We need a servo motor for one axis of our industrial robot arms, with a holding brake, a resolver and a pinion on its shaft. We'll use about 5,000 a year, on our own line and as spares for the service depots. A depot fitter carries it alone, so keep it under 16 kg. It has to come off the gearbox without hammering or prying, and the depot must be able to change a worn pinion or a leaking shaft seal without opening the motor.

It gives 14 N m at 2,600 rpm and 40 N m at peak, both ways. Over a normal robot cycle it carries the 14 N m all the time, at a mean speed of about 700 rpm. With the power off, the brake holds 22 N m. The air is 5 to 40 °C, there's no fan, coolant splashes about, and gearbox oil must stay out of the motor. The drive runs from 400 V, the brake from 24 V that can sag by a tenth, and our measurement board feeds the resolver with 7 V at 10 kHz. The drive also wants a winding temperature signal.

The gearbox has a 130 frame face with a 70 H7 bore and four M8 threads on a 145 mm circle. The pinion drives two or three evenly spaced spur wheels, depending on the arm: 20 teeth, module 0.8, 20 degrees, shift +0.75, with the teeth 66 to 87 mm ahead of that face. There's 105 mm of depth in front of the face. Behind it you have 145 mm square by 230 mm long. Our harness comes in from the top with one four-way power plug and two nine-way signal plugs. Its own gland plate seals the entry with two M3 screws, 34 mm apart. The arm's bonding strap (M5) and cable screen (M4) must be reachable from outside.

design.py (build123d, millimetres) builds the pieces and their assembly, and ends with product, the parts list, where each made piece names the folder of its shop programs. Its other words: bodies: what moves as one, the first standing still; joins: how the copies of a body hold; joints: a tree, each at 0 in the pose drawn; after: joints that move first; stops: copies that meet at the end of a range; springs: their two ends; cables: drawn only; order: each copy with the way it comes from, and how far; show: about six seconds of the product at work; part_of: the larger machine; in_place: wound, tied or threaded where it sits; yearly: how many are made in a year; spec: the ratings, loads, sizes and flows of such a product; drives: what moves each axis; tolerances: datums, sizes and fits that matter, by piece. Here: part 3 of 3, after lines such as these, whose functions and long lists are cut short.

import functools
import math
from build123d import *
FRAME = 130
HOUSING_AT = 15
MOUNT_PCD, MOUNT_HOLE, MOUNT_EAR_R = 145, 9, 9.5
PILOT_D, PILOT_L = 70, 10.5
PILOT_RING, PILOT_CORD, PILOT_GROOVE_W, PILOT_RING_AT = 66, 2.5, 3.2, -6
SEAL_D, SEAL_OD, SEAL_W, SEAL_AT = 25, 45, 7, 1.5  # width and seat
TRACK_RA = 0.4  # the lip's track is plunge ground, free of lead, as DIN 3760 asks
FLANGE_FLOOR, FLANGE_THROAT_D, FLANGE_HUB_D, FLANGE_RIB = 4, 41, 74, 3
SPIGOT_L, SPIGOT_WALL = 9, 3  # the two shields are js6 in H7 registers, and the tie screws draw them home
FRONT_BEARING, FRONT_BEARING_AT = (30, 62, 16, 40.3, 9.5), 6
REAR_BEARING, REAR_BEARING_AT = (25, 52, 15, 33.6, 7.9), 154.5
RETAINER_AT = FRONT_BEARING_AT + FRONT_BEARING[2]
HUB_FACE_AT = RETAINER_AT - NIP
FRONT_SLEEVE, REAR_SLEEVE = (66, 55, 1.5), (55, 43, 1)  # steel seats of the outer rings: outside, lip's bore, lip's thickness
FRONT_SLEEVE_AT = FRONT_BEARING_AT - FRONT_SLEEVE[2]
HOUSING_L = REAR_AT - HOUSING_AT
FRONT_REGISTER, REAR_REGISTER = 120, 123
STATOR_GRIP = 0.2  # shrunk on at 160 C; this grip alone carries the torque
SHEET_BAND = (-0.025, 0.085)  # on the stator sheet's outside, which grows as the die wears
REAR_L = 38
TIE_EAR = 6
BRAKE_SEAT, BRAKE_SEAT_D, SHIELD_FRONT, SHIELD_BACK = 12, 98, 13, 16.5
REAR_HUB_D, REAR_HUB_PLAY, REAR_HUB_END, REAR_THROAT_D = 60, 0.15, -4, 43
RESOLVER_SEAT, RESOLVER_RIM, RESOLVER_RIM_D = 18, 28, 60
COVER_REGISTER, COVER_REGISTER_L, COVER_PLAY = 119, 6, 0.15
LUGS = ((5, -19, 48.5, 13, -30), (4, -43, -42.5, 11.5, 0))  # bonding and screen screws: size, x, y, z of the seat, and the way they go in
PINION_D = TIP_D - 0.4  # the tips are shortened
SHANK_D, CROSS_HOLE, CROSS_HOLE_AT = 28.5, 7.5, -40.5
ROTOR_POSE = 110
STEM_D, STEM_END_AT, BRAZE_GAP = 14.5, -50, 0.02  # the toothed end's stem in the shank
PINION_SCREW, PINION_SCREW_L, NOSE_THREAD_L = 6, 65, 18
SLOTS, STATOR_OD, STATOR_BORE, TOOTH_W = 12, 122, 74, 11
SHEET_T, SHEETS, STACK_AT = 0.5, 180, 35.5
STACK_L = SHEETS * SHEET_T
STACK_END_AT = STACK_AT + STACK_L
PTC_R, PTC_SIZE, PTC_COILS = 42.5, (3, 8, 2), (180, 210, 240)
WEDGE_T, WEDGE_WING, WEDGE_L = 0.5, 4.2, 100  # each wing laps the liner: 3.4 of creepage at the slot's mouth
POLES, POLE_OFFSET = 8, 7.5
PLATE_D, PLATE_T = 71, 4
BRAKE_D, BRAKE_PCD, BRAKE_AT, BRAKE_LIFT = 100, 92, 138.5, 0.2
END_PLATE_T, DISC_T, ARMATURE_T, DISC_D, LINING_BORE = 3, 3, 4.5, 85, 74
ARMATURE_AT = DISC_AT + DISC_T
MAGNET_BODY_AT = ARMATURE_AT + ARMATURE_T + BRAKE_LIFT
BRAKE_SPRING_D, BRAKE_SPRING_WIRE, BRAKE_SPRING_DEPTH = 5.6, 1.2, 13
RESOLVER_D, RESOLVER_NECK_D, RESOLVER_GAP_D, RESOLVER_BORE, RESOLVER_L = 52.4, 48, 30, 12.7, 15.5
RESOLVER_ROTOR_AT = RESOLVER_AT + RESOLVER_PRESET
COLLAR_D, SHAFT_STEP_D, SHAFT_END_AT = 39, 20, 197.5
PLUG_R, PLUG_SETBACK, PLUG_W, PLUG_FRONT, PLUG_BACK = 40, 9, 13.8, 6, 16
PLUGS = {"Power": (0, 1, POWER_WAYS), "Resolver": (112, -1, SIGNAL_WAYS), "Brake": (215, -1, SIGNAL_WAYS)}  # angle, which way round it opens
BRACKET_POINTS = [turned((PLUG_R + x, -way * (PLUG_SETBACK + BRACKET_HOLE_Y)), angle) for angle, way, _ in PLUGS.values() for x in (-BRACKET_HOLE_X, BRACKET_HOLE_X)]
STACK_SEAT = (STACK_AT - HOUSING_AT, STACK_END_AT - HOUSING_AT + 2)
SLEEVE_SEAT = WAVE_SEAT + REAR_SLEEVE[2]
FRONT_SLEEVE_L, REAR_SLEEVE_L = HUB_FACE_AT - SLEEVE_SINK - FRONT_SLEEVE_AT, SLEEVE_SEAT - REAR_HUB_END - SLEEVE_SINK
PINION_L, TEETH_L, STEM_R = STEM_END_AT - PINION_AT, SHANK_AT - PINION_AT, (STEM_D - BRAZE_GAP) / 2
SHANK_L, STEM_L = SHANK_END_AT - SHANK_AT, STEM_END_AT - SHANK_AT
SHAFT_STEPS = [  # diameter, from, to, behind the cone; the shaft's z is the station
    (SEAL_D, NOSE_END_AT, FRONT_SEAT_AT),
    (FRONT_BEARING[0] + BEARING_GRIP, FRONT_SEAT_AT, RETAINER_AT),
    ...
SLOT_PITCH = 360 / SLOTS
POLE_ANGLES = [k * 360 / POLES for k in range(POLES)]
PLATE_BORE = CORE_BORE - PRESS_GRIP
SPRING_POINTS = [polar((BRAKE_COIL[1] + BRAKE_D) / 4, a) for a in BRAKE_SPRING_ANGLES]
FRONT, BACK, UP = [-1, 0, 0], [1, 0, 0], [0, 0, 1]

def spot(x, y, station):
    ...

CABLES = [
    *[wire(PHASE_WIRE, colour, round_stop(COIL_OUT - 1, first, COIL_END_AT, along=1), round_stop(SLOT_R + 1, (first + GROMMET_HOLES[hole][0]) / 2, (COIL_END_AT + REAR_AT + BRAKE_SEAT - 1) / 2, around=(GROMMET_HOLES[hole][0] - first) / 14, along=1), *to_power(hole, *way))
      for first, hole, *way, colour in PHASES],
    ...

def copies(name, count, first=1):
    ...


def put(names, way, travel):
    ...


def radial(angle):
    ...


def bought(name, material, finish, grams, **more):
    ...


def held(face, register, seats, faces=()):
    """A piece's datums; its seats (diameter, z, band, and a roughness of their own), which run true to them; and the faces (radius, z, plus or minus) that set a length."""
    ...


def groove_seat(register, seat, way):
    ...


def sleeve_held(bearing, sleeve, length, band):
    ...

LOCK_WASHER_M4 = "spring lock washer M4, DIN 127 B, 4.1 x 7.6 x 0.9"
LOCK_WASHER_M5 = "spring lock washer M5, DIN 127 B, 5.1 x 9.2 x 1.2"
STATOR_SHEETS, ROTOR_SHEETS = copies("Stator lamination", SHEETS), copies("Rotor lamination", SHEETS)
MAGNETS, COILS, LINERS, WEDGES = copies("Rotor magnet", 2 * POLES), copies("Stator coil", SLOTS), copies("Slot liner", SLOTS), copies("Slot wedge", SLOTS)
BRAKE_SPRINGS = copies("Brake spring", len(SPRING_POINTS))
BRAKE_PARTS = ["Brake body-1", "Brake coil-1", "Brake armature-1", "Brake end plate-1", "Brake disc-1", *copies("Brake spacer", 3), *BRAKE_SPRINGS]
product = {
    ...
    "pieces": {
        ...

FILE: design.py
        "Bonding lock washer": bought(LOCK_WASHER_M5, "spring steel", "zinc steel", 0.4),
        "Screen lock washer": bought(LOCK_WASHER_M4, "spring steel", "zinc steel", 0.2),
        "Earth lock washer": bought(LOCK_WASHER_M4, "spring steel", "zinc steel", 0.2),
    },
    "bodies": {
        "frame": ["Stator housing-1"],
        # The brake's disc turns with the hub, but floats along it to run free
        "rotor": ["Shaft-1", "Core key-1", *ROTOR_SHEETS, *MAGNETS, "Magnet band-1", *copies("Balancing plate", 2), *copies("Circlip", 2), "Front bearing inner ring-1", "Rear bearing inner ring-1",
                  "Pinion key-1", "Pinion shank-1", "Pinion-1", "Pinion screw, thread lock-1", "Hub key-1", "Brake hub-1", "Brake disc-1", "Resolver rotor-1", "Resolver nut, thread lock-1"],
        "armature": ["Brake armature-1"],
    },
    "joins": [
        *[[a, b, "glue"] for stack in (STATOR_SHEETS, ROTOR_SHEETS) for a, b in zip(stack, stack[1:])],  # bonding varnish
        *[[sheet, "Stator housing-1", "press"] for sheet in STATOR_SHEETS],  # shrunk
        ["Front bearing sleeve-1", "Front flange-1", "press"],  # shrunk
        ["Rear bearing sleeve-1", "Rear housing-1", "press"],  # shrunk
        ["End insulator-1", STATOR_SHEETS[0], "glue"],
        ["End insulator-2", STATOR_SHEETS[-1], "glue"],
        *[[coil, part, "glue"] for coil, liner in zip(COILS, LINERS) for part in (liner, "End insulator-1", "End insulator-2")],  # impregnating resin, which binds all that lies in the slots
        *[[wedge, liner, "glue"] for wedge, liner in zip(WEDGES, LINERS)],
        *[[ptc, COILS[round(a / SLOT_PITCH)], "glue"] for ptc, a in zip(copies("Thermistor", 3), PTC_COILS)],
        *[[sheet, "Shaft-1", "glue"] for sheet in ROTOR_SHEETS],  # so that the key doesn't hammer when the torque turns round
        ["Balancing plate-1", ROTOR_SHEETS[0], "glue"],
        ["Balancing plate-2", ROTOR_SHEETS[-1], "glue"],
        *[[magnet, ROTOR_SHEETS[0 if k < POLES else -1], "glue"] for k, magnet in enumerate(MAGNETS)],  # each is glued to all sheets of its row
        *[[magnet, "Magnet band-1", "glue"] for magnet in MAGNETS],
        *[[part, "Shaft-1", "press"] for part in ("Balancing plate-1", "Balancing plate-2", "Front bearing inner ring-1", "Rear bearing inner ring-1")],
        ["Pinion-1", "Pinion shank-1", "braze"],  # with copper, before hardening; 40 N m shear it with 8 MPa
        ["Shaft seal-1", "Front flange-1", "press"],
        ["Lead grommet-1", "Rear housing-1", "press"],
        ["Resolver cap-1", "Resolver stator-1", "press"],
        *[[f"{kind} receptacle-1", bracket, "snap"] for kind, bracket in zip(PLUGS, copies("Plug bracket", len(PLUGS)))],
        *[[putty, "Front flange-1", "glue"] for putty in copies("Pocket putty", 4)],
        ["Code label-1", "Stator housing-1", "glue"],
        ["Type label-1", "Stator housing-1", "glue"],
        ["Port patch-1", "Rear housing-1", "glue"],
    ],
    "joints": [
        {"name": "shaft", "type": "hinge", "on": "frame", "moves": "rotor", "at": spot(0, 0, FRONT_BEARING_AT + FRONT_BEARING[2] / 2), "axis": BACK, "after": {"brake": BRAKE_LIFT}},
        {"name": "brake", "type": "slide", "on": "frame", "moves": "armature", "at": spot(0, 0, ARMATURE_AT), "axis": BACK, "range": [0, BRAKE_LIFT]},
    ],
    "stops": [
        {"joint": "brake", "at": 0, "between": ["Brake armature-1", "Brake disc-1"]},
        {"joint": "brake", "at": BRAKE_LIFT, "between": ["Brake armature-1", "Brake body-1"]},
    ],
    "springs": [{"copy": name, "from": ["frame", spot(*p, MAGNET_BODY_AT + BRAKE_SPRING_DEPTH)], "to": ["armature", spot(*p, ARMATURE_AT + ARMATURE_T)]} for name, p in zip(BRAKE_SPRINGS, SPRING_POINTS)],
    # Bolted to the arm, it carries 14 N m for good at the mean speed of a robot's cycle, about 700 rpm; 14 N m at 2600 rpm is S3 60 %.
    "drives": [{"joint": "shaft", "by": ["Stator coil-1", "Rotor magnet-1"], "rated": 14, "peak": 40, "speed": 2600 * 6, "brake": True}],  # all coils act on all magnets
    "cables": CABLES,
    "order": [
        {"group": "pinion", "steps": [{"put": ["Pinion shank-1"]}, put("Pinion-1", FRONT, STEM_L + 5)]},
        {"group": "stator", "steps": [
            {"put": STATOR_SHEETS[:1]},
            *[put(sheet, BACK, 5) for sheet in STATOR_SHEETS[1:]],
            put("End insulator-1", FRONT, 10),
            put(LINERS, BACK, STACK_L + 15),
            put("End insulator-2", BACK, 10),
            {"put": COILS, "in_place": "wound"},
            put(WEDGES, BACK, WEDGE_L + 10),
            put(copies("Thermistor", 3), BACK, 10),
        ]},
        {"group": "housed stator", "steps": [{"put": ["Stator housing-1"]}, put("@stator", BACK, HOUSING_L)]},
        {"group": "rotor", "steps": [
            {"put": ["Shaft-1"]},
            put("Balancing plate-1", BACK, SHAFT_END_AT),
            put("Core key-1", radial(ROTOR_POSE), 40),
            *[put(sheet, BACK, SHAFT_END_AT - STACK_AT) for sheet in ROTOR_SHEETS],
            put("Balancing plate-2", BACK, SHAFT_END_AT - STACK_END_AT + 5),
            *[put(magnet, radial(ROTOR_POSE + POLE_ANGLES[k % POLES] + (POLE_OFFSET if k < POLES else -POLE_OFFSET) / 2), 15) for k, magnet in enumerate(MAGNETS)],
            {"put": ["Magnet band-1"], "in_place": "wound"},
            put("Hub key-1", radial(ROTOR_POSE), 30),
            put("Brake hub-1", BACK, 70),
            put("Circlip-2", BACK, 55),
            put(["Rear bearing outer ring-1", "Rear bearing inner ring-1"], BACK, 50),  # pressed by its inner ring, with the shaft's collar on the anvil
        ]},
        {"group": "shield", "steps": [
            {"put": ["Rear housing-1"]},
            put("Rear bearing sleeve-1", FRONT, 30),
            put("Wave washer-1", FRONT, 30),
            put(BRAKE_PARTS, FRONT, 30),
            put(copies("Brake screw, thread lock", 3), BACK, 40),
            put("Rear housing O-ring-1", FRONT, 25),
        ]},
        {"group": "lid", "steps": [
            {"put": ["Cover-1"]},
            put("Cover O-ring-1", FRONT, 15),
            *[put(f"{use} {part}-1", radial(180 + lug[4]), 20) for use, lug in zip(("Bonding", "Screen"), LUGS) for part in ("lock washer", "screw")],
        ]},
        {"put": ["Front flange-1"]},
        put("Front bearing sleeve-1", BACK, 25),
        put(["Front bearing outer ring-1", "Front bearing inner ring-1"], BACK, 25),
        put("Bearing retainer-1", BACK, 10),
        put(copies("Retainer screw, thread lock", 4), BACK, 20),
        put("Flange O-ring-1", BACK, 15),
        put("@rotor", BACK, 85),  # pressed by the shaft's shoulder behind the rear bearing; a tube through the seal's bore backs the front bearing's inner ring
        put("Circlip-1", FRONT, 60),
        put("Shaft seal-1", FRONT, 60),
        put("@housed stator", BACK, SHAFT_END_AT),  # on a guided slide, with the shaft between centres against the magnets' pull
        put(copies("Tie screw lock washer", 4), FRONT, 15),
        put(copies("Tie screw", 4), FRONT, 35),
        put("@shield", BACK, 65),  # the leads go ahead through the open slot; the shaft is turned until the hub drops into the disc
        put(copies("Tie screw lock washer", 4, 5), BACK, 40),
        put(copies("Tie screw", 4, 5), BACK, 60),
        put("Lead grommet-1", BACK, 35),  # slipped over the leads, then pushed home
        put(["Resolver stator-1", "Resolver winding-1", "Resolver rotor-1"], BACK, 30),
        put("Resolver nut, thread lock-1", BACK, 15),
        put(copies("Resolver clamp", 3), BACK, 15),
        put(copies("Clamp screw, thread lock", 3), BACK, 25),
        put("Resolver cap-1", BACK, 15),
        put(copies("Plug bracket", len(PLUGS)), BACK, 25),
        put(copies("Bracket screw, thread lock", len(BRACKET_POINTS)), BACK, 30),
        put("Earth terminal-1", BACK, 25),
        put("Earth lock washer-1", BACK, 25),
        put("Earth screw-1", BACK, 30),
        *[{"put": [f"{kind} receptacle-1", f"{kind} contacts-1"], "path": [[(PLUG_FRONT + 0.5) * v for v in radial(angle - 90 * way)], [25, 0, 0]]} for kind, (angle, way, _) in PLUGS.items()],
        put("Pinion key-1", radial(ROTOR_POSE), 15),
        put("@pinion", FRONT, 30),
        put("Pinion screw, thread lock-1", FRONT, PINION_SCREW_L + 5),
        put("@lid", BACK, 15),
        put(copies("Cover screw, thread lock", 4), BACK, 20),
        {"put": copies("Pocket putty", 4), "in_place": "poured"},
        put(["Port patch-1", "Code label-1", "Type label-1"], UP, 10),
        put("Pilot O-ring-1", FRONT, 95),
    ],
    "show": [
        {"move": {"brake": BRAKE_LIFT}, "seconds": 0.3},
        {"move": {"shaft": 720}, "seconds": 2.2},
        {"move": {"shaft": 540}, "seconds": 1},
        {"move": {"shaft": 0}, "seconds": 2.2},
        {"move": {"brake": 0}, "seconds": 0.3},
    ],

    # The lengths from the locating bearing to the resolver's seats keep its rotor in line with its stator; the registers' play moves the pinion 0.03 off the pilot's axis at the most
    "tolerances": {
        "Front flange": held(
            (PILOT_D / 2 + 5, 0), (PILOT_D, -1),
            [(PILOT_D, -1, "h7"), (PILOT_RING, PILOT_RING_AT, "h9"), (SEAL_OD, SEAL_AT - 3, "H8"), (FRONT_SLEEVE[0], HUB_FACE_AT - 5, "JS6"), (FRONT_REGISTER, HOUSING_AT + SPIGOT_L - 2, "js6"), groove_seat(FRONT_REGISTER, HOUSING_AT, 1)],
            [(FRONT_SLEEVE[0] / 2 - 1.5, FRONT_SLEEVE_AT, 0.03), (FLANGE_HUB_D / 2 - 1.5, HUB_FACE_AT, 0.03), (FRAME / 2 - 2, HOUSING_AT, 0.03)]),
        "Stator housing": held(
            (FRAME / 2 - 2, 0), (STATOR_OD, HOUSING_L / 2),
            [(FRONT_REGISTER, SPIGOT_L, "H7"), (STATOR_OD, HOUSING_L / 2, "H6"), (REAR_REGISTER, HOUSING_L - SPIGOT_L, "H7")],
            [((FRONT_REGISTER + STATOR_OD) / 4, STACK_SEAT[0], 0.1), (FRAME / 2 - 2, HOUSING_L, 0.05)]),
        "Stator lamination": {"general": "DIN 6930-m", "features": [{"at": [0, (STATOR_OD + STATOR_GRIP) / 2, SHEET_T / 2], "size": list(SHEET_BAND)}]},
        "Rear housing": held(
            (FRAME / 2 - 2, 0), (REAR_REGISTER, 2 - SPIGOT_L),
            [(REAR_REGISTER, 2 - SPIGOT_L, "js6"), groove_seat(REAR_REGISTER, 0, -1), (REAR_SLEEVE[0], TIE_EAR, "JS6"), (REAR_HUB_D - REAR_HUB_PLAY, TIE_EAR, "h9"), (RESOLVER_D, RESOLVER_RIM - 5, "H7"), (COVER_REGISTER, REAR_L - 3, "H8")],
            [(BRAKE_PCD / 2, BRAKE_SEAT, 0.1), (REAR_THROAT_D / 2 + 2, SLEEVE_SEAT, 0.05), (REAR_THROAT_D / 2 + 2, RESOLVER_SEAT, 0.05), (FRAME / 2 - 2, REAR_L, 0.1)]),
        "Cover": held((FRAME / 2 - 2, 0), (COVER_REGISTER - COVER_PLAY, -4.5), [(COVER_REGISTER - COVER_PLAY, -4.5, "h8"), groove_seat(COVER_REGISTER, 0, -1)]),
        "Front bearing sleeve": sleeve_held(FRONT_BEARING, FRONT_SLEEVE, FRONT_SLEEVE_L, "JS6"),
        "Rear bearing sleeve": sleeve_held(REAR_BEARING, REAR_SLEEVE, REAR_SLEEVE_L, "H6"),
        "Shaft": held(  # the bearings' seats, drawn 0.01 over, come to k5
            (COLLAR_D / 2 - 2, RETAINER_AT), (SHAFT_STEPS[1][0], RETAINER_AT - 5),
            [(SHAFT_STEPS[k][0], sum(SHAFT_STEPS[k][1:]) / 2, *band) for k, *band in ((0, "h8", TRACK_RA), (1, "h5"), (3, "h6"), (4, "h6"), (5, "h5"), (7, "h6"))],
            [(REAR_BEARING[0] / 2 + 1, REAR_BEARING_AT, 0.05), (SHAFT_STEP_D / 2 - 2, RESOLVER_ROTOR_AT, 0.05)]),
        "Balancing plate": held((PLATE_D / 2 - 5, 0), (PLATE_BORE, PLATE_T / 2), [(PLATE_BORE, PLATE_T / 2, "JS7")]),
        "Pinion": held((PINION_D / 2 - 4, 0), (2 * STEM_R, PINION_L - 5), [(2 * STEM_R, PINION_L - 5, "h9")]),
        "Pinion shank": held((SHANK_D / 2 - 2, 0), (STEM_D, STEM_L / 2), [(STEM_D, STEM_L / 2, "H7"), (SHANK_D, STEM_L / 2, "h8")]),
    },
    "spec": {
        "grams": 14200,
        "size": [306, FRAME, FRAME],
        "volts": 400,
        "watts": 3800,
        "rpm": 2600,
        "celsius": [5, 120],  # the housing, from a cold start to rated load in 40 C air
        "mates": [["Front flange-1", f"PCD {MOUNT_PCD}"]],
        "loads": [{"joint": "shaft", "newton_metres": 40}],
    },
}
